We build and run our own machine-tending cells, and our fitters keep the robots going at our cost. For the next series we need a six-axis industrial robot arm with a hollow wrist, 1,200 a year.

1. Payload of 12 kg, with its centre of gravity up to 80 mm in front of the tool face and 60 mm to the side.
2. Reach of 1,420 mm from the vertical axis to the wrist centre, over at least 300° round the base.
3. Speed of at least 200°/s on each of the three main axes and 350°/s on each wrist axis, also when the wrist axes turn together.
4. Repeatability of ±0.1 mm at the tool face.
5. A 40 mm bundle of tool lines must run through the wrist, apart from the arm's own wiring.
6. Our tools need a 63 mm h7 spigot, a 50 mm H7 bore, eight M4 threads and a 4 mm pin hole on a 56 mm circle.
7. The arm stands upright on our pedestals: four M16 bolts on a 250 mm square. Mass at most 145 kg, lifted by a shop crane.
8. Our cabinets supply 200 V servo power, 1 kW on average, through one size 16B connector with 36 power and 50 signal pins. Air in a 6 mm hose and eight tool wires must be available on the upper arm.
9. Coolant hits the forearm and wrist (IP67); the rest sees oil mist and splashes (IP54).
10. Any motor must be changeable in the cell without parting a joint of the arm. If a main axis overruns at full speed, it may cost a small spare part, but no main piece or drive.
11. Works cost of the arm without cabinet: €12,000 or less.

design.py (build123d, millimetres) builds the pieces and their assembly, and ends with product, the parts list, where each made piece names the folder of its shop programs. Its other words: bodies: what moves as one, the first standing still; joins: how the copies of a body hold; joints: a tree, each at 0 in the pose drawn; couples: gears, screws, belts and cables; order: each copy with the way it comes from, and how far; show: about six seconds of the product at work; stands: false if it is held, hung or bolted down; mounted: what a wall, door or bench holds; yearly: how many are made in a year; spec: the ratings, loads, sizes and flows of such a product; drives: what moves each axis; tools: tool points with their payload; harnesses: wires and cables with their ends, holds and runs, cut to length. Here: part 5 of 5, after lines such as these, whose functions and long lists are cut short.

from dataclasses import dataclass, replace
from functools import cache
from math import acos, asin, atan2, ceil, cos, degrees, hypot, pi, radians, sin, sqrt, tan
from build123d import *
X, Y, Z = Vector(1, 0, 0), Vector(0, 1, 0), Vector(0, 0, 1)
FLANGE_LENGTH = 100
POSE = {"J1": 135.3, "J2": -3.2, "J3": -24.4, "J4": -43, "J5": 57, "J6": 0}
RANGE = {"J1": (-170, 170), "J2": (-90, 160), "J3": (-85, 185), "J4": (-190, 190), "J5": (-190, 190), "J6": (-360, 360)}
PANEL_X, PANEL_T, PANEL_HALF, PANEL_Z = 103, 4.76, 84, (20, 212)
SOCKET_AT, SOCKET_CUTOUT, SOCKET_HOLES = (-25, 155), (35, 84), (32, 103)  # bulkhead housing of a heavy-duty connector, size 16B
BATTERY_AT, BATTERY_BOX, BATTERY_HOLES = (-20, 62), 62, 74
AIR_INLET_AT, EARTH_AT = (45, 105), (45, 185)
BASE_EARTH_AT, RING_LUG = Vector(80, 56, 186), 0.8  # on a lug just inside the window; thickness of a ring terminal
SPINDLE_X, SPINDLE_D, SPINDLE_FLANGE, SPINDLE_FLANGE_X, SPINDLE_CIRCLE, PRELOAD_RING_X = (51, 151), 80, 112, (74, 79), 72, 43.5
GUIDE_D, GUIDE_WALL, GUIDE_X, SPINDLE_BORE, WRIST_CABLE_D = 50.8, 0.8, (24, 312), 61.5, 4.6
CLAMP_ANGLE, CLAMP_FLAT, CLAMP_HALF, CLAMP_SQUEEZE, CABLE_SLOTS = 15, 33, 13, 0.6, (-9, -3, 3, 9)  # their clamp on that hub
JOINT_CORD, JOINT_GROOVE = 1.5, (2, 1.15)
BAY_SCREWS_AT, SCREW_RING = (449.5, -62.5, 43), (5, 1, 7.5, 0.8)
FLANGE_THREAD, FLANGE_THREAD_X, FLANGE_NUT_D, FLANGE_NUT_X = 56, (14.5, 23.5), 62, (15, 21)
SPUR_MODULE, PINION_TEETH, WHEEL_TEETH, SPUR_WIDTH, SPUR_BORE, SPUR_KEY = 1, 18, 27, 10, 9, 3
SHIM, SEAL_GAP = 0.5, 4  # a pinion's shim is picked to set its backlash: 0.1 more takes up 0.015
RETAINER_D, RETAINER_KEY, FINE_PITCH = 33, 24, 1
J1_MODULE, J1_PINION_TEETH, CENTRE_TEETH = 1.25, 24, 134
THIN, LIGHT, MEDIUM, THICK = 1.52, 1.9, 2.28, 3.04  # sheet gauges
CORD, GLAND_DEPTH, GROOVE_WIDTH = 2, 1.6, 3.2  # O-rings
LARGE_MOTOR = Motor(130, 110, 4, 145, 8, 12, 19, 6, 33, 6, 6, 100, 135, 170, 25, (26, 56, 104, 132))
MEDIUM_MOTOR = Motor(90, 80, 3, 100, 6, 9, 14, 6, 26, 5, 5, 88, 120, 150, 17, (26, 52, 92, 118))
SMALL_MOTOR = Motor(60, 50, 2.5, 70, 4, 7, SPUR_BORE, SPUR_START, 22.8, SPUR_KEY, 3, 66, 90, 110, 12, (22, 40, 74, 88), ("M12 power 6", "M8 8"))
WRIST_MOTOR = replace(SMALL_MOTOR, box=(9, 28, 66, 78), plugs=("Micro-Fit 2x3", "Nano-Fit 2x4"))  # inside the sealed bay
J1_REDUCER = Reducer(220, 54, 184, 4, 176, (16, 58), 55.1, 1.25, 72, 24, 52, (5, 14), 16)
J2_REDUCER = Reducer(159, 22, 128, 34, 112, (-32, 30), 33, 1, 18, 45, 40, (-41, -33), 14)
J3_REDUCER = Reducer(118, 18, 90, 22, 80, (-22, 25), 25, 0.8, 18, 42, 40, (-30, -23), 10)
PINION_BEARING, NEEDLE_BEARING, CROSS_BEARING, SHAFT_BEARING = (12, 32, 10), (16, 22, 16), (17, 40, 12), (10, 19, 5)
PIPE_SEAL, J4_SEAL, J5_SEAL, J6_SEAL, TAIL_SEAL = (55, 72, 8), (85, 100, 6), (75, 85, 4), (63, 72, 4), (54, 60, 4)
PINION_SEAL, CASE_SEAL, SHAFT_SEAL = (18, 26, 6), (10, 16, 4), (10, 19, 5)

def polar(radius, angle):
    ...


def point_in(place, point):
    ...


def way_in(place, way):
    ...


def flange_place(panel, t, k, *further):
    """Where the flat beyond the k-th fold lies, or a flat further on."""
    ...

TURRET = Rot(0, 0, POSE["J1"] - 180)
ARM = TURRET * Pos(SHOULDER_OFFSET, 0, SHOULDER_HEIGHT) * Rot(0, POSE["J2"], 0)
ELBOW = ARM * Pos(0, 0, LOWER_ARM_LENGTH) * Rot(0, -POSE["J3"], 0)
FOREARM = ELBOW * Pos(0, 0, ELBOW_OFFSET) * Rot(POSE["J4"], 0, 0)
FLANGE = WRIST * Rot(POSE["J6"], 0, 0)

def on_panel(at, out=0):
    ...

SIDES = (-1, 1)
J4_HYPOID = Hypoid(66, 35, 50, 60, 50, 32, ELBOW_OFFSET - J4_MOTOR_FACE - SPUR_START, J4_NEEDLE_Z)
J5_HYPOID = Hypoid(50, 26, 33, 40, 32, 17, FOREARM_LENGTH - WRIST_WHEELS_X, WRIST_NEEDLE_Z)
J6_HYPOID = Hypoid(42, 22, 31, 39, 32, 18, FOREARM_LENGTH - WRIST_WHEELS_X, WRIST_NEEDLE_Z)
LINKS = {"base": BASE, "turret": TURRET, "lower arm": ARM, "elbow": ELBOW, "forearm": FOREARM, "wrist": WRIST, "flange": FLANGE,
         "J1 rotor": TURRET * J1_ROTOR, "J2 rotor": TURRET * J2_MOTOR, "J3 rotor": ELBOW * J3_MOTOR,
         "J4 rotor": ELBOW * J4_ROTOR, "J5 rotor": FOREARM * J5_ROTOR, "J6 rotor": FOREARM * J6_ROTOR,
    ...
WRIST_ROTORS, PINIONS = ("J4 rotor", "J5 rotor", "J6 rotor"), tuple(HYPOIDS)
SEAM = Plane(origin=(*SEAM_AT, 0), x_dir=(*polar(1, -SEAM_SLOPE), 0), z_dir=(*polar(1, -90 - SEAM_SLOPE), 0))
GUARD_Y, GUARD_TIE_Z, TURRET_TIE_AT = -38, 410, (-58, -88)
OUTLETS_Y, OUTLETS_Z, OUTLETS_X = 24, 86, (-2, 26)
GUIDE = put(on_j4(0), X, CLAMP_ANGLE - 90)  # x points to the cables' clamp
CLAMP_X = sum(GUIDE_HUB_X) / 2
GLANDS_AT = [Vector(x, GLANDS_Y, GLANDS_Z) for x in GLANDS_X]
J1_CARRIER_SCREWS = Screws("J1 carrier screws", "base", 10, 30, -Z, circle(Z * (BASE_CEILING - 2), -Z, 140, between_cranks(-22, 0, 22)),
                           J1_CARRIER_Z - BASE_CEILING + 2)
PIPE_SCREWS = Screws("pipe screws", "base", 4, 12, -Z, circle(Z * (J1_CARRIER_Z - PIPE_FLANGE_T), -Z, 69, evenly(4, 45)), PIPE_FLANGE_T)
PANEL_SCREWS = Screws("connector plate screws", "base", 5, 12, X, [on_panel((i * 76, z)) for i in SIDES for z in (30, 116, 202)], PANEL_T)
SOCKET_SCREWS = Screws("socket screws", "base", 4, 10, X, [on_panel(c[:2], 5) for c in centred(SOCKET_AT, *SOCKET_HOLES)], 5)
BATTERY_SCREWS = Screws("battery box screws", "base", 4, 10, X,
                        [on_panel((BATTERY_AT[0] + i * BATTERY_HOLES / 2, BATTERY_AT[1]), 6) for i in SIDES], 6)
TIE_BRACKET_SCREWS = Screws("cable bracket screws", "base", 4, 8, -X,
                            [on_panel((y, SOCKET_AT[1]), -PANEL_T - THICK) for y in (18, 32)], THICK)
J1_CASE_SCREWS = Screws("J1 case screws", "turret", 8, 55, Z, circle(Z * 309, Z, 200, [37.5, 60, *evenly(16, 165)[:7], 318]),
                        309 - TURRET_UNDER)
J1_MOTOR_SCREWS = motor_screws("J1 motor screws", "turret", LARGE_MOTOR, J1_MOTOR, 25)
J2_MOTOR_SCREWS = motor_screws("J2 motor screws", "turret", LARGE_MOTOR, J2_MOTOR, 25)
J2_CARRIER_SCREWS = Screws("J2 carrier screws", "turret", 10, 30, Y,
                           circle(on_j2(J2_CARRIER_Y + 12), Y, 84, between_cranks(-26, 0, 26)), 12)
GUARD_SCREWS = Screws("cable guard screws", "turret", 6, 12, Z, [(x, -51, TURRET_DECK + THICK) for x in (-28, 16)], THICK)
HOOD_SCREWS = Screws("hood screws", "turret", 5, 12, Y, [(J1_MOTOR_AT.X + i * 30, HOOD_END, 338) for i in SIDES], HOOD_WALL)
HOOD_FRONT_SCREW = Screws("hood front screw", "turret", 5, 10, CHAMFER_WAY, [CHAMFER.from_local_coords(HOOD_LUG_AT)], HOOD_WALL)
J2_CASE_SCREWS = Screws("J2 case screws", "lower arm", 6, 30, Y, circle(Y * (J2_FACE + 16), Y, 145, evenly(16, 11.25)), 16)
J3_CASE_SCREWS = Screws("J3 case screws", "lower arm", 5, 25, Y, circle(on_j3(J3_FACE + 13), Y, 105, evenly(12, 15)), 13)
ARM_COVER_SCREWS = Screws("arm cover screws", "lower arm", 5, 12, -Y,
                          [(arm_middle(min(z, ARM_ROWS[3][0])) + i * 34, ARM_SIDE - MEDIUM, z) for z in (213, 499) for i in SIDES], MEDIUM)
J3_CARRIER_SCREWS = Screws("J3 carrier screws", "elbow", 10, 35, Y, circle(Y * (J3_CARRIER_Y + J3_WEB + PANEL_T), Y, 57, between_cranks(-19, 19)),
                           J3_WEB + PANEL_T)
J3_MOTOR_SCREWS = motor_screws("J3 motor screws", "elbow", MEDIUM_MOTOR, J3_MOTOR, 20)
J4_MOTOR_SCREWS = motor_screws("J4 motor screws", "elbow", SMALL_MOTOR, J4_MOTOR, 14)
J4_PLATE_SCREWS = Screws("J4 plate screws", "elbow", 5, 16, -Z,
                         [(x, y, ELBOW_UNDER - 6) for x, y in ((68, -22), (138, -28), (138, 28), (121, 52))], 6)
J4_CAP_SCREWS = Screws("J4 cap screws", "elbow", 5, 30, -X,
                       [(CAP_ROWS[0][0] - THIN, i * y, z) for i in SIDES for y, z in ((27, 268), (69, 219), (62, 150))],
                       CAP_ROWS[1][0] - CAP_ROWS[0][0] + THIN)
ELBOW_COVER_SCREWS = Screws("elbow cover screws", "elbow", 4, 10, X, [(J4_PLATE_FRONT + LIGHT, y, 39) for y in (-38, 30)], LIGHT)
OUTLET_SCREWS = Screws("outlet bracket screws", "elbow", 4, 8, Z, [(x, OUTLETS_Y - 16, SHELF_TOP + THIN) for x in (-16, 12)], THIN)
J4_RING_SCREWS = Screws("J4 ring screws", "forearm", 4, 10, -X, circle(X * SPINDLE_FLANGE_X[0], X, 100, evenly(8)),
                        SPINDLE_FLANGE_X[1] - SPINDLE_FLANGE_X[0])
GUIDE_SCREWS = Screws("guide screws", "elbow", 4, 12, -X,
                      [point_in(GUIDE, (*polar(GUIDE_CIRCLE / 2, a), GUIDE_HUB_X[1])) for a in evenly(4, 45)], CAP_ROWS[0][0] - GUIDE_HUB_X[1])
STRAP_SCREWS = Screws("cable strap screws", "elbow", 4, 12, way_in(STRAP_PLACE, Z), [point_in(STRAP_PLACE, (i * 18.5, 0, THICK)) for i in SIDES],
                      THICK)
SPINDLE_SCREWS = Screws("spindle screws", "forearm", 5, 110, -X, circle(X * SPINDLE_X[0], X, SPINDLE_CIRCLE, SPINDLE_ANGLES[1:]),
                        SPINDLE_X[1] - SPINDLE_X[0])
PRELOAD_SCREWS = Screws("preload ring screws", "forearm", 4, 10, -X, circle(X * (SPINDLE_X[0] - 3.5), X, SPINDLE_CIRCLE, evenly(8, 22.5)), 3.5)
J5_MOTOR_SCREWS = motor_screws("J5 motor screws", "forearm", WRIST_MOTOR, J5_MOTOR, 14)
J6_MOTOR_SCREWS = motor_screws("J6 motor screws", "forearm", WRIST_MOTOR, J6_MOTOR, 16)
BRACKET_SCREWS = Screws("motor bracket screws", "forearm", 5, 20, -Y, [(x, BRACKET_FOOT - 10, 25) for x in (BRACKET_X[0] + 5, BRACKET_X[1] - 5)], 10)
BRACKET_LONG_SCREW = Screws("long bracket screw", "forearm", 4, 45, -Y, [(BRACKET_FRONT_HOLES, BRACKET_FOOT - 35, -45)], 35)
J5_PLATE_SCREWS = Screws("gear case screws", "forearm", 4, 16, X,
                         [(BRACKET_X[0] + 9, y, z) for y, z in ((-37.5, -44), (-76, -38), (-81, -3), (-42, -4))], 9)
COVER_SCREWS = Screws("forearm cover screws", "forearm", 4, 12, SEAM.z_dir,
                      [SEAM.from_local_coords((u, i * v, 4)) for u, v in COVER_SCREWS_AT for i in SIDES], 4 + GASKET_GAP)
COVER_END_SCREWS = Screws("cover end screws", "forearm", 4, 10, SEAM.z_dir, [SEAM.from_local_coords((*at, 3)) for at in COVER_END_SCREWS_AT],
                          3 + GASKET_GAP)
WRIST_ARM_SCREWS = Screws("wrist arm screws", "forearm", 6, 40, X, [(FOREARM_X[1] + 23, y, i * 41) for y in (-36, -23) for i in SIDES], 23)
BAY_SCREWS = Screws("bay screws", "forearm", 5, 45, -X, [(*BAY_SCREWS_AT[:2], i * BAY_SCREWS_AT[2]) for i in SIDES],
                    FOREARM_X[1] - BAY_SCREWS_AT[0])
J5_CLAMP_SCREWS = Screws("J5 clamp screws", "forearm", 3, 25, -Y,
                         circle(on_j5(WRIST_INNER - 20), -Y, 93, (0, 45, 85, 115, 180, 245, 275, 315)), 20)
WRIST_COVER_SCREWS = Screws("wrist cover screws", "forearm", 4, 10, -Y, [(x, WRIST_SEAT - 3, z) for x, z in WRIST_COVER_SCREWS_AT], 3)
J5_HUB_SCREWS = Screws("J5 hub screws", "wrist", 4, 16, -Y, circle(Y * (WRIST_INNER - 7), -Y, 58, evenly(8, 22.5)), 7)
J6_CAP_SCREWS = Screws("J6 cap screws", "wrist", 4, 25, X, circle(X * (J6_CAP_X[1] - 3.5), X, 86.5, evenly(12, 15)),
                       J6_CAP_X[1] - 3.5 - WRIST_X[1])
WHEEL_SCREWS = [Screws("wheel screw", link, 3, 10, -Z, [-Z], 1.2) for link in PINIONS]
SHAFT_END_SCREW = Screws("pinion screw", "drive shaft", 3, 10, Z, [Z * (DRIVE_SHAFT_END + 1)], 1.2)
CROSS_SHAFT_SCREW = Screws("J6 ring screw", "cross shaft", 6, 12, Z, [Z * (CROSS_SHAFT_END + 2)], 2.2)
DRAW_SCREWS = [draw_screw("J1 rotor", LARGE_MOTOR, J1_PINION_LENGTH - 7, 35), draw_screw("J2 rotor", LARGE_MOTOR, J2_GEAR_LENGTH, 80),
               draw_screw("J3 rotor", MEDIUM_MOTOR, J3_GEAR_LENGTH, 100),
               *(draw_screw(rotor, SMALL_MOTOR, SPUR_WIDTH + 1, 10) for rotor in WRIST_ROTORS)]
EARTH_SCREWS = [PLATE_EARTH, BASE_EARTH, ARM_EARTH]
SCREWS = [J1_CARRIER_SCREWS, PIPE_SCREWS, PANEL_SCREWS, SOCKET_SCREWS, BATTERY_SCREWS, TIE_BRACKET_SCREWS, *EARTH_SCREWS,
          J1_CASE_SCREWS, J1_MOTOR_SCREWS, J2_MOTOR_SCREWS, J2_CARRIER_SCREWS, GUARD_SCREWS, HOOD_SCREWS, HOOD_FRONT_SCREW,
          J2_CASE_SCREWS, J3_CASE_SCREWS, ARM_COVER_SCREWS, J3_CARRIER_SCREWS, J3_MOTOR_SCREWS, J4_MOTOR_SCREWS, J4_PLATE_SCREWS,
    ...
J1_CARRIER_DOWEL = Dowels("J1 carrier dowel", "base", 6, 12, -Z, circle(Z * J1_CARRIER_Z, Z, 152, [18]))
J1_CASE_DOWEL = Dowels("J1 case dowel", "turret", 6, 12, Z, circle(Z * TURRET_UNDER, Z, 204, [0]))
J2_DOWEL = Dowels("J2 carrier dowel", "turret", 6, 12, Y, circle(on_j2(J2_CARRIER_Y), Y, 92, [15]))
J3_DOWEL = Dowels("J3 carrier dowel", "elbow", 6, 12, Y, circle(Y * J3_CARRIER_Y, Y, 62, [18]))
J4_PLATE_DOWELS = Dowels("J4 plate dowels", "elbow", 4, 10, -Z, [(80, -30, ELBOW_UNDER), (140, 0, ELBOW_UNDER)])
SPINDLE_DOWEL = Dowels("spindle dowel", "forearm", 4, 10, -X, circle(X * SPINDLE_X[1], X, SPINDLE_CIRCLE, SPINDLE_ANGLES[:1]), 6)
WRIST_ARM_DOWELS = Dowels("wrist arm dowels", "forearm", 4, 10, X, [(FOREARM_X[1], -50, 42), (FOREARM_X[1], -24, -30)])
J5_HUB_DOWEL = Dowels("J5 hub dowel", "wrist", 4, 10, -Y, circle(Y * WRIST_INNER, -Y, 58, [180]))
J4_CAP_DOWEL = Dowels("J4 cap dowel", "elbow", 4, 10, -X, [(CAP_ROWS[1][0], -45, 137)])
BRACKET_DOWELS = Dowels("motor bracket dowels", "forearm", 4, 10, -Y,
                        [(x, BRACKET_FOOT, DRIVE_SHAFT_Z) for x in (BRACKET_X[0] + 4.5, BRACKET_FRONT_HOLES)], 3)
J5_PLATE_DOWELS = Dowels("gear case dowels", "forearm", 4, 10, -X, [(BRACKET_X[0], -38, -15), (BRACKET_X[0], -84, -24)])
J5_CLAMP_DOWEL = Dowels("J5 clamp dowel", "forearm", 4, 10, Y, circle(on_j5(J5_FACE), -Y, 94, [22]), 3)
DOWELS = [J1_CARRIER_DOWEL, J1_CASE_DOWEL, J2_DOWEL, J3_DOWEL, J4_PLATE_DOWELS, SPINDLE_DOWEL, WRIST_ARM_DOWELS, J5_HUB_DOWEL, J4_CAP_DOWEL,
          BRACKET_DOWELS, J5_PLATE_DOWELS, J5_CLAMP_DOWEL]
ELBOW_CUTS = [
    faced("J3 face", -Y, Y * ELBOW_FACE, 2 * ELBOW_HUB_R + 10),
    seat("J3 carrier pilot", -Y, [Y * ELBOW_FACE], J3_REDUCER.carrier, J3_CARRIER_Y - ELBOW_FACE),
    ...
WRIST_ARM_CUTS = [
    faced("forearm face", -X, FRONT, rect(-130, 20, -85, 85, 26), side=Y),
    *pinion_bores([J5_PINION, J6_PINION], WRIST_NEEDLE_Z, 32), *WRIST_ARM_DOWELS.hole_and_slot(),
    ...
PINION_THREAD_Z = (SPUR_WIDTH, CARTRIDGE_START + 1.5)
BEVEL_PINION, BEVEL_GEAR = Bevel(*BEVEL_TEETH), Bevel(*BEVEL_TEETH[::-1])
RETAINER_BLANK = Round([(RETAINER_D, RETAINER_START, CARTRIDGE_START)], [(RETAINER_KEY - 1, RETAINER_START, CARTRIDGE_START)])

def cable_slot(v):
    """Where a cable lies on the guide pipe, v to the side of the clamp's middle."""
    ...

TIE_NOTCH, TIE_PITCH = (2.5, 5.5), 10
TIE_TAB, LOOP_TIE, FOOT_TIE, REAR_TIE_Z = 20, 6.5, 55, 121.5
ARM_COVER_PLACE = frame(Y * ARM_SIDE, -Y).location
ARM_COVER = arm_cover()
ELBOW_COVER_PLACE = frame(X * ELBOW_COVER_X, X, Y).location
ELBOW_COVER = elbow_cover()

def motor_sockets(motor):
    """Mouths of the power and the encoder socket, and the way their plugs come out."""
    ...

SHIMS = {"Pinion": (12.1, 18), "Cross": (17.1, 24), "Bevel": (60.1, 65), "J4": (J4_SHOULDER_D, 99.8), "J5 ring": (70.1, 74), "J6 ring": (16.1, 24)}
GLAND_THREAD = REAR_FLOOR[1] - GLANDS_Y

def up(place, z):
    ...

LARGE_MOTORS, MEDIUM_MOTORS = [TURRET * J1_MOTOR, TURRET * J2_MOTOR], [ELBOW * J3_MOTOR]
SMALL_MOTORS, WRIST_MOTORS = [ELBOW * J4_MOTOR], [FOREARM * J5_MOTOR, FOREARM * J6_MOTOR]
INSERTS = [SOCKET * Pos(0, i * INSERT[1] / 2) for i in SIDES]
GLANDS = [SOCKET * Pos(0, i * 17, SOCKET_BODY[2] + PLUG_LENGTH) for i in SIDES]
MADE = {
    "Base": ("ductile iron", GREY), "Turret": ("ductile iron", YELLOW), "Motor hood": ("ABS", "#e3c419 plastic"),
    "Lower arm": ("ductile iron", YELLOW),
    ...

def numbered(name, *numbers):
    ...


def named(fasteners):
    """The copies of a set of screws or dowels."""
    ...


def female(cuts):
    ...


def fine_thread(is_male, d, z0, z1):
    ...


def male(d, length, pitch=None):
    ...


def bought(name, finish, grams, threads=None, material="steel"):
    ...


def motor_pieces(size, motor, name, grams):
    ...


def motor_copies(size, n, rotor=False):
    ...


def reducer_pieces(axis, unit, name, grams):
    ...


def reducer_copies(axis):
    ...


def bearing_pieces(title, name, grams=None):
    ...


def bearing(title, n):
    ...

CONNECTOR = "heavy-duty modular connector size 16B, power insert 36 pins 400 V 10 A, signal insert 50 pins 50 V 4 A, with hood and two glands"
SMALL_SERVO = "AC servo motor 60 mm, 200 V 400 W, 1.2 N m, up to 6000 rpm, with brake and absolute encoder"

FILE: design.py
# Threads by which made pieces screw together
THREADS = {"Bearing retainer": fine_thread(True, *RETAINER_BLANK.outside[0]),
           "Elbow casing": female(c for c in ELBOW_CUTS if c.d == RETAINER_D), "Wrist arm": female(c for c in WRIST_ARM_CUTS if c.d == RETAINER_D),
           **{f"J{n} hypoid pinion": fine_thread(True, PINION_BEARING[0], *PINION_THREAD_Z) for n in (4, 5, 6)},
           "Tool flange": fine_thread(True, FLANGE_THREAD, *FLANGE_THREAD_X), "Flange nut": fine_thread(False, FLANGE_THREAD, *FLANGE_NUT_X)}
PIECES = {
    **{name: {"folder": name.lower().replace(" ", "_"), "material": material, "finish": finish,
              **({"threads": THREADS[name]} if name in THREADS else {})} for name, (material, finish) in MADE.items()},
    **motor_pieces("Large", LARGE_MOTOR, "AC servo motor 130 mm, 200 V 1.8 kW, 7 N m, up to 4000 rpm, with brake and absolute encoder", 9000),
    **motor_pieces("Medium", MEDIUM_MOTOR,
                   "AC servo motor 90 mm, 200 V 1 kW, 3 N m, up to 5000 rpm, with brake and absolute encoder", 3900),
    **motor_pieces("Small", SMALL_MOTOR, f"{SMALL_SERVO}, sealed sockets", 1400),
    **motor_pieces("Wrist", WRIST_MOTOR, f"{SMALL_SERVO}, low sockets", 1400),
    **reducer_pieces("J1", J1_REDUCER, "hollow cycloidal reducer 220 mm, 490 N m", 14600),
    **reducer_pieces("J2", J2_REDUCER, "cycloidal reducer 159 mm with wide discs, 500 N m", 7000),
    **reducer_pieces("J3", J3_REDUCER, "cycloidal reducer 118 mm, 200 N m", 2800),
    **bearing_pieces("Centre", "deep groove ball bearing 6813, 65 x 85 x 10", 130),
    **bearing_pieces("J4", "angular contact ball bearing 7816, 80 x 100 x 10", 150),
    **bearing_pieces("J5", "crossed roller bearing RA7008, 70 x 86 x 8", 100),
    **bearing_pieces("J6", "crossed roller bearing RA6008, 60 x 76 x 8", 90),
    **bearing_pieces("Pinion", "angular contact ball bearing 7201 B, 12 x 32 x 10, matched for preloaded pairs", 36),
    **bearing_pieces("Cross", "angular contact ball bearing 7203 B, 17 x 40 x 12", 65), **bearing_pieces("Shaft", "BEARING 6800"),
    "Needle bearing": bought("drawn cup needle roller bearing HK1616, 16 x 22 x 16", "steel", 16),
    **{f"{title} seal": bought("radial lip seal {} x {} x {}".format(*size), "black rubber", round(size[1] * size[2] / 20),
                               material="rubber NBR")
       for title, size in (("Pipe", PIPE_SEAL), ("J4", J4_SEAL), ("J5", J5_SEAL), ("J6", J6_SEAL), ("Tail", TAIL_SEAL),
                           ("Pinion", PINION_SEAL), ("Gear case", CASE_SEAL), ("Shaft", SHAFT_SEAL))},
    **{f"O-ring {bore}": {"bought": f"ORING {bore}x{CORD}"} for bore in (20, 52, 57, 72, 82, 92, 104, 112, 130, 186)},
    **{f"O-ring {bore}": {"bought": f"ORING {bore}x{cord}"} for bore, cord in (SCREW_RING[:2], (SPINDLE_D, JOINT_CORD))},
    "J5 wear sleeve": bought("thin-walled wear sleeve for a lip seal, 75 x 6.4", "steel", 3, material="stainless steel 304"),
    "Wrist arm O-ring": bought("O-ring 80 x 1.5, laid in its groove", "black rubber", 0.6, material="rubber NBR"),
    "Pinion nut": {"bought": "ISO4035 M12x1"},
    **{f"{title} shim": bought(f"shim {bore:.0f} x {d:.0f} x {SHIM}, picked to fit", "steel", round((d**2 - bore**2) / 320, 1))
       for title, (bore, d) in SHIMS.items()},
    "Earth washer": {"bought": "ISO7089 M5"},
    "Spur key": bought("parallel key DIN 6885 A 3 x 3 x 8", "steel", 0.5),
    "Bevel key": bought("parallel key DIN 6885 A 4 x 4 x 20", "steel", 2.4),
    "Ring key": bought("parallel key DIN 6885 A 5 x 5 x 14", "steel", 2.5),
    "Gear washer": bought("wide washer 3.2 x 12 x 1", "steel", 0.8), "Ring washer": bought("hardened washer 6.4 x 22 x 2", "steel", 5.5),
    **{f"{name} plug": {"bought": f"ISO4026 {size}", "finish": "blackened steel"}
       for name, size in (("Grease", "M12x10"), ("Drain", "M10x8"), ("Oil", "M8x6"), ("Blind", "M8x6"))},
    "Sight glass": bought("oil sight glass M12", "#6b4a36 plastic", 3, male(12, 4.5), "PA6"),
    "Breather": bought("breather plug M10 with a pressure valve", "blackened steel", 12, male(10, 8)),
    "Eyebolt": bought("eyebolt DIN 580 M8", "zinc steel", 60, male(8, 13)),
    "Base socket": bought(CONNECTOR, "#3f444d paint", 130, material="aluminium"),
    **{f"{title} insert": bought(CONNECTOR, "grey plastic", 55, material="PC") for title in ("Power", "Signal")},
    "Socket lever": bought(CONNECTOR, "black plastic", 12, material="PC"),
    "Cable plug": bought(CONNECTOR, "#3f444d paint", 330, material="aluminium"),
    "Plug gland": bought(CONNECTOR, "nickel", 45, material="brass"),
    "Battery box": bought("panel battery box for four C cells, 6 V, with resettable fuse 0.3 A", "black plastic", 70, material="ABS"),
    "Battery lid": bought("lid of the battery box, with contacts", "black plastic", 25, material="ABS"),
    "Cell": bought("alkaline cell LR14, 1.5 V", "steel", 66),
    "Air union": bought("bulkhead push-in union for 6 mm hose, M12 x 1", "nickel", 18, male(12, 12, 1), "brass"),
    "Tool socket": bought("panel socket M12, 8 pins, 30 V", "nickel", 16, male(12, 12, 1), "brass"),
    "Cable gland": bought("cable gland M8 for cables of 3.5 to 5, IP68, with O-ring", "nickel", 6, male(8, GLAND_THREAD), "brass"),
    "Panel nut": bought("panel nut M12 x 1", "nickel", 4, fine_thread(False, 12, 0, 4), "brass"),
    **{f"Dowel {s.d}x{s.length}": {"bought": f"ISO2338 {s.d}x{s.length}"} for s in DOWELS},
    **{f"Screw M{s.m}x{s.length}": {"bought": f"ISO4762 M{s.m}x{s.length}", "finish": "blackened steel"} for s in SCREWS},
}

BODIES = {
    "base": ["Base-1"],
    "turret": ["Turret-1", "Motor hood-1", "Cable guard-1", "J1 stop-1", "J1 reducer case-1", "J1 reducer seal-1", "O-ring 186-1",
               "J2 reducer carrier-1", "Centre bearing outer-2", "Pipe seal-1",
               *motor_copies("Large", 1), *motor_copies("Large", 2), *numbered("O-ring 112", 1, 2), *numbered("Eyebolt", 1, 2),
               *numbered("Stop pin", 1, 2), *numbered("Stop buffer", 1, 2), *numbered("Drain plug", 1, 2), "O-ring 104-1"],
    "lower arm": ["Lower arm-1", "Arm cover-1", "J2 reducer case-1", "J2 reducer seal-1", "J3 reducer case-1", "J3 reducer seal-1",
                  "O-ring 130-1", "O-ring 92-1", *numbered("Grease plug", 1, 2, 3), "Earth washer-3", "Stop pin-3", "Stop buffer-3"],
    "elbow": ["Elbow casing-1", "J4 cap-1", "J4 rear plate-1", "J4 motor plate-1", "Elbow cover-1", "Outlet bracket-1",
              "J3 reducer carrier-1", "J3 clamp plate-1", *motor_copies("Medium", 1), *motor_copies("Small", 1),
              "O-ring 82-1", "O-ring 52-1", "O-ring 130-2", *numbered("J4 bearing outer", 1, 2), *numbered("J4 seal", 1, 2),
              *numbered("Pinion bearing outer", 1, 2), "Bearing retainer-1", "Needle bearing-1", "Pinion seal-1",
              "Air union-2", "Tool socket-1", *numbered("Panel nut", 2, 3), "O-ring 72-1",
              *numbered("J4 shim", 1, 2), *numbered("Drain plug", 3, 4, 5, 6), "Breather-1",
              "Guide flange-1", "Guide pipe-1", "Cable clamp-1", "Cable strap-1"],
    "forearm": ["Forearm-1", "Forearm cover-1", "Forearm gasket-1", "Wrist arm-1", "Wrist arm O-ring-1", "Wrist cover-1", "Wrist gasket-1",
                "J4 spindle-1", "J4 hypoid ring-1", "J4 preload ring-1", "J4 seal sleeve-1", *numbered("J4 bearing inner", 1, 2),
                "J5 motor bracket-1", "J5 motor plate-1", "Gear case seal-1", "Shaft seal-1", *numbered("Shaft bearing outer", 1, 2, 3),
                "J5 clamp ring-1", "J5 seal-1", "J5 bearing outer-1",
                *motor_copies("Wrist", 1), *motor_copies("Wrist", 2), *numbered("O-ring 52", 2, 3),
                *numbered("Pinion bearing outer", 3, 4, 5, 6), *numbered("Bearing retainer", 2, 3), *numbered("Needle bearing", 2, 3),
                *numbered("Pinion seal", 2, 3), *numbered("Oil plug", 1, 2, 3, 4), "Blind plug-1", "Sight glass-1",
                *numbered("Drain plug", 7, 8), *numbered("Cable gland", 1, 2, 3, 4), *numbered("O-ring 5", 1, 2), "O-ring 80-1"],
    "wrist": ["Wrist housing-1", "J5 hypoid hub-1", "J5 bearing inner-1", "J6 bearing housing-1", "J6 seal cap-1", "J6 bearing outer-1",
              "J6 seal-1", "Tail seal-1", "J5 wear sleeve-1", "J5 ring shim-1", *numbered("Cross bearing outer", 1, 2)],
    "flange": ["Tool flange-1", "Flange nut-1", "Bevel gear-1", "Bevel key-1", "Bevel shim-1", "J6 bearing inner-1"],
    "J1 rotor": ["Large motor rotor-1", "J1 pinion-1"], "J2 rotor": ["Large motor rotor-2", "J2 input gear-1"],
    "J3 rotor": ["Medium motor rotor-1", "J3 input gear-1"],
    **{link: [rotor, f"Spur pinion-{n}", f"Gear washer-{n}"]
       for n, (link, rotor) in enumerate(zip(WRIST_ROTORS, ["Small motor rotor-1", *numbered("Wrist motor rotor", 1, 2)]), 1)},
    **{link: [f"J{n + 3} hypoid pinion-1", f"Spur wheel-{n}", f"Spur key-{n}", f"Gear washer-{n + 4}", f"Pinion shim-{n}", f"Pinion nut-{n}",
              *numbered("Pinion bearing inner", 2 * n - 1, 2 * n)] for n, link in enumerate(PINIONS, 1)},
    "centre gear": ["J1 centre gear-1", *numbered("Centre bearing inner", 1, 2)],
    "drive shaft": ["J5 drive shaft-1", "J5 wheel shaft-1", "J5 coupling-1", "Spur pinion-4", *numbered("Spur key", 4, 5, 6), "Gear washer-4",
                    *numbered("Shaft bearing inner", 1, 2, 3)],
    "cross shaft": ["Bevel pinion-1", "J6 hypoid ring-1", "Ring key-1", "Ring washer-1", "Cross shim-1", "Cross shaft spacer-1",
                    "J6 ring shim-1", *numbered("Cross bearing inner", 1, 2)],
    **{f"{axis} crank {n}": [f"{axis} reducer crank-{n}"] for axis in ("J1", "J2", "J3") for n in (1, 2, 3)},
}
for fasteners in SCREWS + DOWELS:
    BODIES[fasteners.link] += named(fasteners)

# Inner rings, needle cups, stops, the bevel gear, the coupling and the sleeves are drawn tight; dowels and lip seals come with their oversize.
# The centre gear's upper bearing is the floating one: its outer ring has play in the turret, and its balls hold it endwise.
PRESSED = {
    "J1 centre gear-1": numbered("Centre bearing inner", 1, 2), "J1 reducer carrier-1": ["Centre bearing outer-1", *named(J1_CARRIER_DOWEL)],
    "J1 reducer case-1": named(J1_CASE_DOWEL), "J2 reducer carrier-1": named(J2_DOWEL), "J3 reducer carrier-1": named(J3_DOWEL),
    "Turret-1": ["Pipe seal-1", "J1 stop-1", *numbered("Stop pin", 1, 2)],
    "Lower arm-1": ["Stop pin-3"], **{f"Stop pin-{n}": [f"Stop buffer-{n}"] for n in (1, 2, 3)},
    "Elbow casing-1": ["J4 bearing outer-2", "J4 seal-2", "Pinion seal-1", "Needle bearing-1", *numbered("Pinion bearing outer", 1, 2),
                       *named(J4_PLATE_DOWELS), *named(J4_CAP_DOWEL)],
    "J4 cap-1": ["J4 bearing outer-1", "J4 seal-1"], "J4 spindle-1": [*numbered("J4 bearing inner", 1, 2), "J4 seal sleeve-1"],
    "Forearm-1": ["Shaft bearing outer-3", "Shaft seal-1", *named(SPINDLE_DOWEL), *named(WRIST_ARM_DOWELS), *named(BRACKET_DOWELS)],
    "J5 motor bracket-1": ["Shaft bearing outer-2", "Gear case seal-1", *named(J5_PLATE_DOWELS)], "J5 motor plate-1": ["Shaft bearing outer-1"],
    "J5 wheel shaft-1": numbered("Shaft bearing inner", 1, 2), "J5 drive shaft-1": ["Shaft bearing inner-3", "J5 coupling-1"],
    "Wrist arm-1": ["J5 bearing outer-1", *numbered("Pinion seal", 2, 3), *numbered("Needle bearing", 2, 3),
                    *numbered("Pinion bearing outer", 3, 4, 5, 6), *named(J5_CLAMP_DOWEL)],
    "J5 clamp ring-1": ["J5 seal-1"],
    **{BODIES[link][0]: numbered("Pinion bearing inner", 2 * n - 1, 2 * n) for n, link in enumerate(PINIONS, 1)},
    "Bevel pinion-1": numbered("Cross bearing inner", 1, 2),
    "J5 hypoid hub-1": ["J5 bearing inner-1", *numbered("Cross bearing outer", 1, 2)],
    "Wrist housing-1": ["Tail seal-1", "J5 wear sleeve-1", *named(J5_HUB_DOWEL)],
    "J6 bearing housing-1": ["J6 bearing outer-1"], "J6 seal cap-1": ["J6 seal-1"], "Tool flange-1": ["J6 bearing inner-1", "Bevel gear-1"],
}


def axis_joint(name, on, moves, way):
    return {"name": name, "type": "hinge", "on": on, "moves": moves, "at": LINKS[moves].position, "axis": way_in(LINKS[moves], way),
            "range": [round(end - POSE[name], 1) for end in RANGE[name]]}


def gear_joint(name, on):
    return {"name": name, "type": "hinge", "on": on, "moves": name, "at": LINKS[name].position, "axis": way_in(LINKS[name], Z)}


def couple(follows, drive, ratio, follower, driver, **more):
    return {"follows": follows, "drive": drive, "ratio": ratio, "between": [follower, driver], **more}


JOINTS = [
    axis_joint("J1", "base", "turret", Z), axis_joint("J2", "turret", "lower arm", Y), axis_joint("J3", "lower arm", "elbow", -Y),
    axis_joint("J4", "elbow", "forearm", X), axis_joint("J5", "forearm", "wrist", Y), axis_joint("J6", "wrist", "flange", X),
    *(gear_joint(f"{axis} crank {n}", on) for axis, on in (("J1", "base"), ("J2", "turret"), ("J3", "elbow")) for n in (1, 2, 3)),
    gear_joint("centre gear", "base"), gear_joint("J1 rotor", "turret"), gear_joint("J2 rotor", "turret"),
    *(gear_joint(name, "elbow") for name in ("J3 rotor", "J4 pinion", "J4 rotor")),
    *(gear_joint(name, "forearm") for name in ("J5 pinion", "drive shaft", "J5 rotor", "J6 pinion", "J6 rotor")),
    gear_joint("cross shaft", "wrist"),
]
SPUR_RATIO = WHEEL_TEETH / PINION_TEETH
J1_UNIT_RATIO = J1_REDUCER.pins * J1_REDUCER.planet / J1_REDUCER.sun
COUPLES = [
    *(couple(f"{axis} crank {n}", axis, ratio, f"{axis} reducer crank-{n}", f"{axis} reducer {output}-1", unit=True)
      for axis, ratio, output in (("J1", -J1_REDUCER.pins, "case"), ("J2", J2_REDUCER.pins, "case"), ("J3", J3_REDUCER.pins, "carrier"))
      for n in (1, 2, 3)),
    couple("centre gear", "J1 crank 1", J1_REDUCER.planet / J1_REDUCER.sun, "J1 centre gear-1", "J1 reducer crank-1"),
    # The J1 motor rides round the centre gear with the turret, and its ratio takes that extra turn in
    couple("J1 rotor", "centre gear", -CENTRE_TEETH / J1_PINION_TEETH * (J1_UNIT_RATIO + 1) / J1_UNIT_RATIO, "J1 pinion-1",
           "J1 centre gear-1"),
    couple("J2 rotor", "J2 crank 1", -J2_REDUCER.planet / J2_REDUCER.sun, "J2 input gear-1", "J2 reducer crank-1"),
    couple("J3 rotor", "J3 crank 1", -J3_REDUCER.planet / J3_REDUCER.sun, "J3 input gear-1", "J3 reducer crank-1"),
    couple("J4 pinion", "J4", -J4_HYPOID.ratio, "J4 hypoid pinion-1", "J4 hypoid ring-1"),
    couple("J4 rotor", "J4 pinion", SPUR_RATIO, "Spur pinion-1", "Spur wheel-1"),
    couple("J5 pinion", "J5", J5_HYPOID.ratio, "J5 hypoid pinion-1", "J5 hypoid hub-1"),
    couple("drive shaft", "J5 pinion", -SPUR_RATIO, "Spur pinion-4", "Spur wheel-2"),
    couple("J5 rotor", "drive shaft", SPUR_RATIO, "Spur pinion-2", "J5 wheel shaft-1"),
    couple("cross shaft", "J6", -BEVEL_GEAR.teeth / BEVEL_PINION.teeth, "Bevel pinion-1", "Bevel gear-1"),
    # J5 carries the J6 ring round as well, and the controller turns the J6 motor to match; only J6's own share stands here
    couple("J6 pinion", "cross shaft", J6_HYPOID.ratio, "J6 hypoid pinion-1", "J6 hypoid ring-1"),
    couple("J6 rotor", "J6 pinion", SPUR_RATIO, "Spur pinion-3", "Spur wheel-3"),
]


def drive(joint, size, n, rated, peak, speed, **more):
    return {"joint": joint, "by": [f"{size} motor stator-{n}", f"{size} motor rotor-{n}"], "rated": rated, "peak": peak, "speed": speed,
            "brake": True, **more}


# J1 to J3 have the ratings of their reducers, which their motors exceed; those ratings are estimates for such units
# J4 and J5 are rated at motor torque x ratio x efficiency, J6 at half of that. At their peaks a pinion's thrust is 2.3 kN at most,
# and its bearing takes 14 kN along the axis at rest.
DRIVES = [drive("J1", "Large", 1, 490, 1225, 230), drive("J2", "Large", 2, 500, 1250, 225), drive("J3", "Medium", 1, 200, 500, 230),
          drive("J4", "Small", 1, 42, 80, 430), drive("J5", "Wrist", 1, 45, 55, 430),
          drive("J6", "Wrist", 2, 22, 55, 630, **{"with": "J5"})]


# Order of assembly. Screws are class 12.9 and go in with threadlocker, as do nuts and retainers.
# Plugs take thread sealant, and so do the screws of the J6 motor, whose threads go through the bulkhead.
# The motor plates of J4 and J5, the J5 clamp ring, J6 housing and seal cap go on with flange sealant
def first(*names):
    return {"put": list(names)}


def fit(names, link, way, travel=60):
    return {"put": [names] if isinstance(names, str) else names, "from": way_in(LINKS[link], way), "travel": travel}


def fasten(fasteners, travel=None):
    return fit(named(fasteners), fasteners.link, fasteners.way, travel or fasteners.length + 5)


def group(name, *steps):
    return {"group": name, "steps": list(steps)}


def geared_motor(axis, size, n, gear, o_ring):
    rotor = f"{axis} rotor"
    parts = [o_ring, gear, *([f"Gear washer-{WRIST_ROTORS.index(rotor) + 1}"] if rotor in WRIST_ROTORS else [])]
    return group(f"{axis} motor", first(*motor_copies(size, n, True)), *(fit(part, rotor, -Z, 40) for part in parts),
                 fasten(DRAW_SCREWS[int(axis[1]) - 1]))


def wheel_steps(n, link):
    return [fit(f"Spur wheel-{n}", link, -Z, 30), fit(f"Gear washer-{n + 4}", link, -Z, 20), fasten(WHEEL_SCREWS[n - 1])]


def into_bay(names, back):
    """Down into the forearm's open bay, then forward."""
    return {"put": names, "path": [way_in(FOREARM, X * -back), way_in(FOREARM, Y * -90)]}


def pinion_steps(n, link):
    return [fit(f"Needle bearing-{n}", link, -Z, 120), fit(f"Pinion seal-{n}", link, -Z, 100),
            group(f"{link} cartridge", first(BODIES[link][0]), fit(f"Pinion shim-{n}", link, -Z, 50),
                  *(fit(bearing("Pinion", k), link, -Z, 50) for k in (2 * n, 2 * n - 1)), fit(f"Pinion nut-{n}", link, -Z, 30),
                  fit(f"Spur key-{n}", link, X, 10)),
            fit(f"@{link} cartridge", link, -Z, 160), fit(f"Bearing retainer-{n}", link, -Z, 30)]


def key_step(name, link, lift):
    """Along the shaft, then down into the keyseat."""
    return {"put": [name], "path": [way_in(LINKS[link], move) for move in (X * lift, Z * 30)]}


def earth_point(n):
    """Washer, ring terminal and screw go on together, once the harness is laid."""
    screw = EARTH_SCREWS[n - 1]
    return [fit(f"Earth washer-{n}", screw.link, screw.way, 40), fasten(screw)]


ORDER = [
    first("Base-1"), fit(numbered("O-ring 20", 1, 2, 3), "base", Z, 20),
    group("J1 reducer", first(*reducer_copies("J1")), fasten(J1_CARRIER_DOWEL), fit("O-ring 57-1", "base", -Z, 20),
          fit("Cable pipe-1", "base", -Z, 140), fasten(PIPE_SCREWS), fit("O-ring 186-1", "base", Z, 90), fasten(J1_CASE_DOWEL)),
    fit("@J1 reducer", "base", Z), fasten(J1_CARRIER_SCREWS),
    group("centre gear", first("J1 centre gear-1"), fit(bearing("Centre", 1), "base", -Z, 20), fit(bearing("Centre", 2), "base", Z, 20)),
    fit("@centre gear", "base", Z, 110),
    group("turret", first("Turret-1"), fit("Pipe seal-1", "turret", -Z), fit("Drain plug-1", "turret", -Y, 20),
          fit("Drain plug-2", "turret", Z, 20),
          fit([*numbered("Stop pin", 1, 2), "O-ring 104-1"], "turret", -Y, 25), fit(numbered("Stop buffer", 1, 2), "turret", -Y, 25),
          fit(numbered("Eyebolt", 1, 2), "turret", Z, 20), fit("J1 stop-1", "turret", -Z, 35)),
    fit("@turret", "turret", Z, 130), fasten(J1_CASE_SCREWS),
    geared_motor("J1", "Large", 1, "J1 pinion-1", "O-ring 112-1"), fit("@J1 motor", "turret", Z, 80), fasten(J1_MOTOR_SCREWS),
    fit("Cable guard-1", "turret", Z), fasten(GUARD_SCREWS),
    group("J2 reducer", first(*reducer_copies("J2")), fasten(J2_DOWEL)),
    group("J3 reducer", first(*reducer_copies("J3")), fasten(J3_DOWEL)),
    group("lower arm", first("Lower arm-1"), fit(numbered("Grease plug", 1, 2, 3), "lower arm", -Y, 20),
          fit(["O-ring 130-1", "O-ring 92-1", "Stop pin-3"], "lower arm", Y, 25), fit("Stop buffer-3", "lower arm", Y, 25),
          fit("@J2 reducer", "lower arm", Y), fasten(J2_CASE_SCREWS), fit("@J3 reducer", "lower arm", Y),
          fasten(J3_CASE_SCREWS)),
    fit("@lower arm", "turret", -Y, 100), fasten(J2_CARRIER_SCREWS),
    geared_motor("J2", "Large", 2, "J2 input gear-1", "O-ring 112-2"), fit("@J2 motor", "turret", Y, 170), fasten(J2_MOTOR_SCREWS),
    group("elbow", first("Elbow casing-1"), fasten(J4_PLATE_DOWELS), fasten(J4_CAP_DOWEL),
          fit("O-ring 72-1", "elbow", -Y, 20), fit("Drain plug-3", "elbow", -Z, 20), fit(numbered("Drain plug", 4, 5, 6), "elbow", Y, 20),
          *pinion_steps(1, "J4 pinion"), *wheel_steps(1, "J4 pinion"), fit("J4 motor plate-1", "elbow", -Z, 30), fasten(J4_PLATE_SCREWS),
          group("J4 spindle", first("J4 spindle-1"), fit("J4 hypoid ring-1", "elbow", X, 80), fasten(J4_RING_SCREWS)),
          fit("@J4 spindle", "elbow", -X, 100), fit("O-ring 130-2", "elbow", -X, 20), fit("J4 cap-1", "elbow", -X, 30),
          group("preload ring", first("J4 preload ring-1"), fit("O-ring 80-1", "elbow", X, 10)),
          *(fit(part, "elbow", -X, 30) for part in ("J4 shim-1", bearing("J4", 1), "@preload ring")), fasten(PRELOAD_SCREWS),
          fit("J4 seal-1", "elbow", -X, 20), fit("J4 rear plate-1", "elbow", -X, 10), fasten(J4_CAP_SCREWS),
          *(fit(part, "elbow", X, 30) for part in ("J4 shim-2", bearing("J4", 2), "J4 seal sleeve-1", "J4 seal-2")),
          geared_motor("J4", "Small", 1, "Spur pinion-1", "O-ring 52-1"), fit("@J4 motor", "elbow", -Z), fasten(J4_MOTOR_SCREWS),
          fit("Outlet bracket-1", "elbow", Z, 20), fasten(OUTLET_SCREWS), fit(["Tool socket-1", "Air union-2"], "elbow", Y, 30),
          fit(numbered("Panel nut", 2, 3), "elbow", -Y, 20), fit("Breather-1", "elbow", Z, 20)),
    fit("@elbow", "elbow", Y), fit("J3 clamp plate-1", "elbow", Y), fasten(J3_CARRIER_SCREWS),
    geared_motor("J3", "Medium", 1, "J3 input gear-1", "O-ring 82-1"), fit("@J3 motor", "elbow", Y, 240), fasten(J3_MOTOR_SCREWS),
    group("wrist", first("Wrist housing-1"), fit("Tail seal-1", "wrist", X, 70), fasten(J5_HUB_DOWEL),
          fit("J5 wear sleeve-1", "wrist", -Y, 20),
          group("tool flange", first("Tool flange-1"), fit(bearing("J6", 1), "wrist", -X, 80), fit("J6 bearing housing-1", "wrist", -X, 80),
                fit("Bevel shim-1", "wrist", -X, 80), fit("Bevel key-1", "flange", Z, 2.6), fit("Bevel gear-1", "wrist", -X, 80),
                fit("Flange nut-1", "wrist", -X, 20)),
          fit("@tool flange", "wrist", X, 70), group("seal cap", first("J6 seal cap-1"), fit("J6 seal-1", "wrist", -X, 10)),
          fit("@seal cap", "wrist", X, 30), fasten(J6_CAP_SCREWS),
          group("clamp ring", first("J5 clamp ring-1"), fit("J5 seal-1", "wrist", Y, 10)), fit("@clamp ring", "wrist", -Y, 20),
          group("cross shaft", first("Bevel pinion-1"),
                *(fit(part, "wrist", -Y, 50) for part in ("Cross shim-1", bearing("Cross", 1), "Cross shaft spacer-1"))),
          group("J5 hub", first("J5 hypoid hub-1"), fit("J5 ring shim-1", "wrist", Y, 30), fit(bearing("J5", 1), "wrist", Y, 30),
                fit("@cross shaft", "wrist", Y), fit(bearing("Cross", 2), "wrist", -Y, 30)),
          fit("@J5 hub", "wrist", -Y, 40), fasten(J5_HUB_SCREWS)),
    group("wrist arm", first("Wrist arm-1"), fasten(J5_CLAMP_DOWEL), *pinion_steps(2, "J5 pinion"), *pinion_steps(3, "J6 pinion"),
          *wheel_steps(2, "J5 pinion"), *wheel_steps(3, "J6 pinion"),
          fit("@wrist", "forearm", Y), fasten(J5_CLAMP_SCREWS, 45), fit("J6 ring shim-1", "forearm", -Y, 30),
          key_step("Ring key-1", "cross shaft", 5), fit("J6 hypoid ring-1", "forearm", -Y, 30),
          fit("Ring washer-1", "forearm", -Y, 20), fasten(CROSS_SHAFT_SCREW),
          fit("Wrist gasket-1", "forearm", -Y, 20), fit("Wrist cover-1", "forearm", -Y, 20), fasten(WRIST_COVER_SCREWS),
          fit([*numbered("Oil plug", 1, 2, 3), "Blind plug-1", "Sight glass-1"], "forearm", -Y, 20)),
    group("wheel shaft", first("J5 wheel shaft-1"), fit(bearing("Shaft", 1), "forearm", -X, 10), fit(bearing("Shaft", 2), "forearm", X, 25)),
    group("J5 drive", first("J5 motor bracket-1"), fasten(J5_PLATE_DOWELS), fit("@wheel shaft", "forearm", -X, 40),
          fit("Gear case seal-1", "forearm", X, 20), fit("Spur key-4", "drive shaft", X, 4),
          fit("J5 motor plate-1", "forearm", -X, 30), fasten(J5_PLATE_SCREWS), fit("Drain plug-8", "forearm", -Y, 20)),
    group("drive shaft", first("J5 drive shaft-1"), fit("Spur key-5", "drive shaft", X, 4), fit("J5 coupling-1", "forearm", -X, 20),
          fit(bearing("Shaft", 3), "forearm", X, 30)),
    geared_motor("J5", "Wrist", 1, "Spur pinion-2", "O-ring 52-2"), geared_motor("J6", "Wrist", 2, "Spur pinion-3", "O-ring 52-3"),

    # The motors and the J5 drive go in last and through the cover's opening, as they do when one is renewed
    group("forearm", first("Forearm-1"), fasten(SPINDLE_DOWEL), fasten(WRIST_ARM_DOWELS), fasten(BRACKET_DOWELS),
          fit(numbered("Cable gland", 1, 2, 3, 4), "forearm", -Y, 90),
          fit("@drive shaft", "forearm", X, 150), fit("Shaft seal-1", "forearm", X, 40), key_step("Spur key-6", "drive shaft", 4),
          fit("Spur pinion-4", "forearm", X, 30), fit("Gear washer-4", "forearm", X, 20), fasten(SHAFT_END_SCREW),
          fit(["Wrist arm O-ring-1", *numbered("O-ring 5", 1, 2)], "forearm", X, 20), fit("@wrist arm", "forearm", X, 40), fasten(WRIST_ARM_SCREWS),
          *({"put": [name], "path": [way_in(FOREARM, move) for move in (X * -48, Vector(0, -2, -6.5 * side), Y * -60)]}
            for name, side in zip(named(BAY_SCREWS), SIDES)),
          into_bay(["@J6 motor"], 32), into_bay(named(J6_MOTOR_SCREWS), WRIST_MOTOR.length + 12),
          into_bay(["@J5 drive"], 11), fasten(BRACKET_SCREWS), fasten(BRACKET_LONG_SCREW),
          into_bay(["@J5 motor"], 28), into_bay(named(J5_MOTOR_SCREWS), WRIST_MOTOR.length + 12),
          fit("Drain plug-7", "forearm", Z, 20), fit("Oil plug-4", "forearm", -Z, 20)),
    fit("@forearm", "forearm", X, 40), fasten(SPINDLE_SCREWS, 125),
    group("guide", first("Guide flange-1"), fit("Guide pipe-1", "elbow", X, 30)), fit("@guide", "elbow", -X, 280), fasten(GUIDE_SCREWS),
    # The harness is laid here, with the base, the arm's channel and the motor bay open
    *(fit(part, "elbow", STRAP_SCREWS.way, 40) for part in ("Cable clamp-1", "Cable strap-1")), fasten(STRAP_SCREWS),
    *earth_point(3), *earth_point(2),
    group("connector plate", first("Connector plate-1"), fit("Base cable bracket-1", "base", -X, 20), fasten(TIE_BRACKET_SCREWS),
          *earth_point(1),
          fit(["Base socket-1", "Power insert-1", "Signal insert-1"], "base", X, 30), fasten(SOCKET_SCREWS), fit("Air union-1", "base", X, 30),
          fit("Panel nut-1", "base", -X, 20),
          fit("Battery box-1", "base", X), fit(numbered("Cell", 1, 2, 3, 4), "base", X), fit("Battery lid-1", "base", X, 20),
          fasten(BATTERY_SCREWS)),
    fit("Base gasket-1", "base", X, 20), fit("@connector plate", "base", X, 90), fasten(PANEL_SCREWS),
    fit("Arm cover-1", "lower arm", -Y, 30), fasten(ARM_COVER_SCREWS), fit("Elbow cover-1", "elbow", X, 90), fasten(ELBOW_COVER_SCREWS),
    fit("Forearm gasket-1", "forearm", -Y, 90), fit("Forearm cover-1", "forearm", SEAM.z_dir, 90), fasten(COVER_SCREWS), fasten(COVER_END_SCREWS),
    fit("Motor hood-1", "turret", Y, 150), fasten(HOOD_SCREWS), fasten(HOOD_FRONT_SCREW),
    fit(["Cable plug-1", *numbered("Plug gland", 1, 2)], "base", X, 40),
    *({"put": [f"Socket lever-{n}"], "path": [Z * 10 * side, X * 90]} for n, side in ((1, 1), (2, -1))),
]

# Wiring
# All rails come from the controller cabinet through the base socket; its stop circuit opens the amplifiers' contactors and drops the brakes.
# On the power insert, 27 of 36 pins:
#   200 V three-phase, one amplifier an axis: U, V, W and PE to each motor; 7 A on J1 and J2, 4.5 A on J3, 2.5 A on J4 to J6
#   earth wires to the connector plate, the base and the lower arm; the other links that carry cables are earthed by their motors
# On the signal insert, all 50 pins:
#   24 V brake outputs: a pair to each motor, 0.8 A at most
#   5 V encoder supply, 0.1 A an axis, in one screened cable with the serial pair and the backup feed
#   the drain wire of each of those six screens: earthed at the controller's earth bar, and to the encoder's case by pin 7
#   24 V, 1 A for the tool, to the elbow beside the air line, with three inputs and three outputs for the eight of each
# 6 V from the four cells in the base goes through two splices to all six encoders, and keeps their count.
# Four jacketed torsion cables pass J4 outside the guide pipe, from the clamp on the elbow to their glands, and wind round it as J4 turns.
def spot(link, *at):
    return point_in(LINKS[link], at)


def hold(link, at, along, **held_by):
    return {**held_by, "at": spot(link, *at), "along": way_in(LINKS[link], along)}


def tie_pair(name, at, along, copy, **more):
    """Two ties, one behind the other."""
    return {f"{name} {k + 1}": {"tie": copy, "at": at + along * k * TIE_PITCH, "along": along, **more} for k in range(2)}


def on_tab(name, place, copy):
    return tie_pair(name, point_in(place, (TIE_TAB / 2, LOOP_TIE, -16)), way_in(place, Y), copy, after=copy)


def end(link, on, by, at, out, **more):
    return {"on": on, "by": by, "at": spot(link, *at), "out": way_in(LINKS[link], out), **more}


SERVOS = {"J1": (LARGE_MOTOR, LARGE_MOTORS[0], "Large motor brake-1", "AWG16", 7),
          "J2": (LARGE_MOTOR, LARGE_MOTORS[1], "Large motor brake-2", "AWG16", 7),
          "J3": (MEDIUM_MOTOR, MEDIUM_MOTORS[0], "Medium motor brake-1", "AWG18", 4.5),
          "J4": (SMALL_MOTOR, SMALL_MOTORS[0], "Small motor brake-1", "AWG20", 2.5),
          **{f"J{n + 4}": (WRIST_MOTOR, place, f"Wrist motor brake-{n}", "0.25 mm2", 2.5) for n, place in enumerate(WRIST_MOTORS, 1)}}
# Free lengths before and after the gland
WRIST_CABLES = {"J6 encoder": (353, 78), "J6 power": (333, 94), "J5 power": (316, 108), "J5 encoder": (300, 138)}
LOOP_COVERS = {"J1": "braid", "J2": "grey sleeve 34", "J3": "grey sleeve 30"}
EARTHS = ("plate earth", "base earth", "arm earth")
PHASES = {"U": "red", "V": "white", "W": "black"}
BRAKE_LEADS = {"+24V": "orange", "0V": "grey"}
BACKUP = ("+6V", "0V battery")
JACKETS = {"power": ("6x0.25 robot cable 300 V", WRIST_CABLE_D, "power strip"), "encoder": ("6x0.14 screened twisted-pair robot cable", 4, "strip")}
ENCODER_CORES = {"+5V": "red", "0V": "black", "{} data A": "yellow", "{} data B": "green", **dict(zip(BACKUP, ("brown", "blue"))),
                 "{} screen": "grey"}
TOOL_CORES = {"+24V tool": "brown", "0V tool": "blue", "RI1": "white", "RI2": "green", "RI3": "yellow", "RO1": "grey", "RO2": "pink",
              "RO3": "red"}


def arm_harness():
    pins = {name: iter(range(1, count + 1)) for name, count in (("power", 36), ("signal", 50), ("strip", 42), ("power strip", 12))}
    pin = lambda name: f"{name}.{next(pins[name])}"
    ends = {"power": end("base", "Base socket-1", "heavy-duty 36", up(INSERTS[0], -8).position, -X, drawn="Power insert-1", amps=10, mm2=2.5),
            "signal": end("base", "Base socket-1", "heavy-duty 50", up(INSERTS[1], -8).position, -X, drawn="Signal insert-1", amps=4, mm2=0.5),
            **{name: end(screw.link, named(screw)[0], "ring M5", screw.at(-RING_LUG)[0], -Z, row=screw.way)
               for name, screw in zip(EARTHS, EARTH_SCREWS)},
            "battery": end("base", "Battery box-1", "lead", on_panel((BATTERY_AT[0], BATTERY_AT[1] + 30.7), -35), Z),
            **{net: hold("base", (x, -70, 110), Z, by="splice") for net, x in zip(BACKUP, (60, 75))},
            "strip": hold("base", (86, -25, 175), -X, by="strip"), "power strip": hold("base", (80, -25, 134), -X, by="strip"),
            "air in": end("base", "Air union-1", "fitting", on_panel(AIR_INLET_AT, -12), -X),
            "tool": end("elbow", "Tool socket-1", "lead", (OUTLETS_X[0], OUTLETS_Y + THIN - 12, OUTLETS_Z), -Y),
            "air out": end("elbow", "Air union-2", "fitting", (OUTLETS_X[1], OUTLETS_Y + THIN - 12, OUTLETS_Z), -Y)}
    wires = [*(["PE", pin("power"), f"{name}.1", "AWG16 flex green-yellow"] for name in EARTHS),
             *([net, f"battery.{k}", f"{net}.1", f"AWG22 {ENCODER_CORES[net]}", 0.01] for k, net in enumerate(BACKUP, 1))]
    cables = [{"kind": "8x0.14 robot cable", "d": 5, "from": "signal", "to": "tool",
               "cores": [[net, str(next(pins["signal"])), str(k), colour, 1 if k < 3 else 0.2]
                         for k, (net, colour) in enumerate(TOOL_CORES.items(), 1)]},
              {"kind": "PU hose 6x4 black", "d": 6, "from": "air in", "to": "air out"}]
    for axis, (motor, place, copy, gauge, amps) in SERVOS.items():
        mouths, way = motor_sockets(motor)
        for name, mouth, plug in zip(("power", "encoder"), mouths, motor.plugs):
            ends[f"{axis} {name}"] = {"on": copy, "by": plug, "at": point_in(place, mouth), "out": way_in(place, way), "row": way_in(place, Y),
                                      "keyed": "by the length of its branch", "fitted_in_place": motor is WRIST_MOTOR}
        leads = {"power": [*((f"{axis} {phase}", pin("power"), gauge, colour, amps) for phase, colour in PHASES.items()),
                           ("PE", pin("power"), gauge, "green-yellow", 0),
                           *((f"{axis} brake {pole}", pin("signal"), "AWG22", colour, 0.8) for pole, colour in BRAKE_LEADS.items())],
                 "encoder": [(net.format(axis), f"{net}.1" if net in BACKUP else pin("signal"), "AWG26", colour, 0.1)
                             for net, colour in ENCODER_CORES.items()]}
        for name, (kind, d, strip) in JACKETS.items():
            if name == "power" and motor is not WRIST_MOTOR:
                wires += [[net, source, f"{axis} power.{k}", f"{size} flex {colour}", load]
                          for k, (net, source, size, colour, load) in enumerate(leads[name], 1)]
                continue
            cables.append({"kind": kind, "d": WRIST_CABLE_D if motor is WRIST_MOTOR else d, "from": strip, "to": f"{axis} {name}", "cores": []})
            for k, (net, source, size, colour, load) in enumerate(leads[name], 1):
                joint = next(pins[strip])
                wires.append([net, source, f"{strip}.{joint}", f"{size} flex {colour}", load])
                cables[-1]["cores"].append([net, str(joint), str(k), colour, load])
    for name in ("J4 power", "J4 encoder"):
        ends[name]["exit"] = way_in(ELBOW, -Y)
    ends["J5 power"]["exit"] = way_in(FOREARM, Z)
    holds = {**tie_pair("foot", Vector(PANEL_X - 2 * THICK - FOOT_TIE, -18, SOCKET_AT[1] + 4), -X, "Base cable bracket-1",
                        after="@connector plate"),
             **tie_pair("mast", spot("turret", 3, 0, GUARD_TIE_Z - TIE_PITCH / 2), Z, "Cable guard-1"),
             "shoulder": hold("turret", (60, 14, 412), -Z),
             **tie_pair("tail", spot("turret", *TURRET_TIE_AT, 364), way_in(TURRET, -Y), "Cable guard-1"),
             "arm foot": hold("lower arm", (-10, -160, 140), Z, tie="Arm cover-1", after="Arm cover-1"),
             "arm head": hold("lower arm", (-34, -180, 470), Z, tie="Arm cover-1", after="Arm cover-1"),
             "elbow": hold("elbow", (80, -81, 62), (-3, 0, -1)), "shelf": hold("elbow", (45, -84, 72), (-1, 0, 2)),
             **on_tab("arm tab", ARM * ARM_COVER_PLACE * flange_place(ARM_COVER, MEDIUM, 1), "Arm cover-1"),
             **on_tab("flap", ELBOW * ELBOW_COVER_PLACE * flange_place(ELBOW_COVER, LIGHT, 0, 0, 0), "Elbow cover-1"),
             "spindle": hold("elbow", (38, -61, REAR_TIE_Z), Z, tie="J4 rear plate-1"), "wrist": hold("elbow", point_in(GUIDE, (31, 0, -12)), X)}
    sleeved = lambda *via, cover="sleeve": {"via": list(via), "cover": cover}
    runs = [["power", 20, "power strip", 50, "foot 1"], ["signal", 14, "strip"], ["strip", 50, "foot 1"],
            ["plate earth", 110, (85, 30, 140), "power"], ["base earth", 250, (66, 52, 110), (55, 20, 110), (80, -5, 150), "power"],
            ["battery", 65, BACKUP[0], 22, BACKUP[1], 95, "strip"],
            ["arm foot", 138, "arm earth"], ["air in", 148, (62, 15, 112), (80, -18, 135), "foot 1"],
            *(sleeved(f"{name} 1", TIE_PITCH, f"{name} 2", cover=LOOP_COVERS[axis])
              for name, axis in (("foot", "J1"), ("mast", "J1"), ("tail", "J2"), ("arm tab", "J3"), ("flap", "J3"))),
            sleeved("foot 2", 690, (-20, -60, 145), (-75, 0, 105), (-30, 50, 75), (5, 15, 105), (0, 0, 165), (0, 0, 215), (0, 0, 330), "mast 1",
                    cover=LOOP_COVERS["J1"]),
            sleeved("mast 2", 120, spot("turret", 32, 7, 458), "shoulder"),
            sleeved("shoulder", 120, spot("turret", 58, 48, 365), "J1 power"), ["shoulder", 170, spot("turret", 66, 60, 355), "J1 encoder"],
            sleeved("shoulder", 165, spot("turret", 90, 10, 362), spot("turret", 145, 12, 362), "J2 power"),
            ["shoulder", 125, spot("turret", 95, 18, 370), "J2 encoder"],
            sleeved("mast 2", 275, spot("turret", -40, -4, 475), spot("turret", -80, -12, 420), spot("turret", -66, -50, 370), "tail 1"),
            sleeved("tail 2", 490, *(spot("turret", *p) for p in ((-42, -175, 348), (5, -222, 322), (65, -228, 328), (118, -205, 390),
                                                                (140, -180, 480))), "arm foot", cover=LOOP_COVERS["J2"]),
            sleeved("arm foot", 335, spot("lower arm", -13, -176, 230), "arm head"),
            sleeved("arm head", 125, spot("lower arm", -55, -172, 535), "arm tab 1", cover="grey sleeve 22"),
            sleeved("flap 1", 43, "elbow", cover="grey sleeve"),
            sleeved("arm tab 2", 343, *(spot("lower arm", *p) for p in ((-42, -258, 528), (22, -260, 513), (85, -215, 546))), "flap 2",
                    cover=LOOP_COVERS["J3"]),
            sleeved("elbow", 190, spot("elbow", 70, -68, 5), spot("elbow", 45, -38, -58), "J3 power"),
            ["elbow", 220, spot("elbow", 70, -68, 5), spot("elbow", 45, -38, -58), "J3 encoder"],
            sleeved("elbow", 172, spot("elbow", 74, -72, 5), spot("elbow", 84, -42, -45), "J4 power"),
            ["elbow", 172, spot("elbow", 74, -72, 5), spot("elbow", 76, -42, -45), "J4 encoder"],
            sleeved("elbow", 41, "shelf"),
            ["shelf", 125, spot("elbow", 10, -50, 92), "tool"], sleeved("shelf", 120, spot("elbow", 28, -50, 98), "air out"),
            sleeved("shelf", 59, "spindle", cover="sleeve 20"),
            sleeved("spindle", 225, *(spot("elbow", *p) for p in ((22, -48, 152), (-10, -12, 150), (-46, 28, 176))), "wrist")]
    in_bay = {"J6 encoder": [(326, -64, 39)], "J6 power": [(316, -74, 39)], "J5 power": [(250, -72, 42)],
              "J5 encoder": [(230, -62, 40), (195, -56, 37)]}
    for n, ((name, (round_pipe, to_motor)), v, gland) in enumerate(zip(WRIST_CABLES.items(), CABLE_SLOTS, GLANDS_AT), 1):
        on_pipe = lambda x, spread: point_in(GUIDE, (*cable_slot(spread * v), x))
        holds[f"{name} clamp"] = hold("elbow", on_pipe(CLAMP_X + 3, 1), X, by="Cable clamp-1", after="Cable clamp-1")
        holds[f"{name} gland"] = hold("forearm", gland + Y * 2, -Y, by=f"Cable gland-{n}")
        runs.append(["wrist", 52.5, f"{name} clamp", round_pipe, spot("elbow", *on_pipe(100, 1.4)), spot("elbow", *on_pipe(170, 1.9)),
                     spot("forearm", gland.X - 45, *polar(40, 20 * n - 50)), spot("forearm", gland.X - 8, *polar(38, 60)), f"{name} gland",
                     to_motor, *(spot("forearm", *p) for p in in_bay[name]), name])
    return {"name": "Arm", "after": named(GUIDE_SCREWS)[0], "ends": ends, "holds": holds, "runs": runs, "wires": wires, "cables": cables}


def controller_cable(n, name, kind, d, pins):
    mouth = up(GLANDS[n - 1], 20).position
    return {"name": name, "ends": {"plug": {"on": "Base socket-1", "drawn": f"Plug gland-{n}", "by": f"heavy-duty {pins}",
                                            "at": mouth, "out": X},
                                   "controller": {"by": "open", "at": mouth + (-70, 150, -20), "out": X}},
            "runs": [["plug", 290, mouth + (55, 70, -10), "controller"]],
            "cables": [{"kind": kind, "d": d, "from": "plug", "to": "controller"}]}


SHOW = [
    {"move": {"J1": -20, "J2": 40, "J3": 25, "J4": 43, "J5": -3, "J6": 90}, "seconds": 1.2},
    {"move": {"J1": -70, "J2": -15, "J3": 35, "J4": -50, "J5": -110, "J6": -190}, "seconds": 1.4},
    {"move": {"J1": -175, "J2": 50, "J3": 50, "J4": 43, "J5": 12, "J6": 190}, "seconds": 1.6},
    {"move": {"J1": 0, "J2": 0, "J3": 0, "J4": 0, "J5": 0, "J6": 0}, "seconds": 1.8},
]

product = {
    "name": "Six-axis hollow-wrist industrial robot arm, 12 kg",
    "yearly": 1200,
    "pieces": PIECES,
    "bodies": BODIES,
    "joins": [*([part, host, "press"] for host, parts in PRESSED.items() for part in parts), ["Guide pipe-1", "Guide flange-1", "glue"]],
    "joints": JOINTS,
    "couples": COUPLES,
    "drives": DRIVES,
    "tools": [{"on": "Tool flange-1", "at": point_in(FLANGE, X * FLANGE_LENGTH), "payload_kg": 12}],
    "harnesses": [arm_harness(), controller_cable(1, "Power cable", "servo power cable", 14, 36),
                  controller_cable(2, "Signal cable", "screened signal cable", 11, 50)],
    "order": ORDER,
    "show": SHOW,
    "stands": False,
    "mounted": ["Base-1"],
    "spec": {"grams": 130000, "volts": 200, "watts": 1000, "mates": [["Tool flange-1", "PCD 56"], ["Base-1", "holes 250"]]},
}
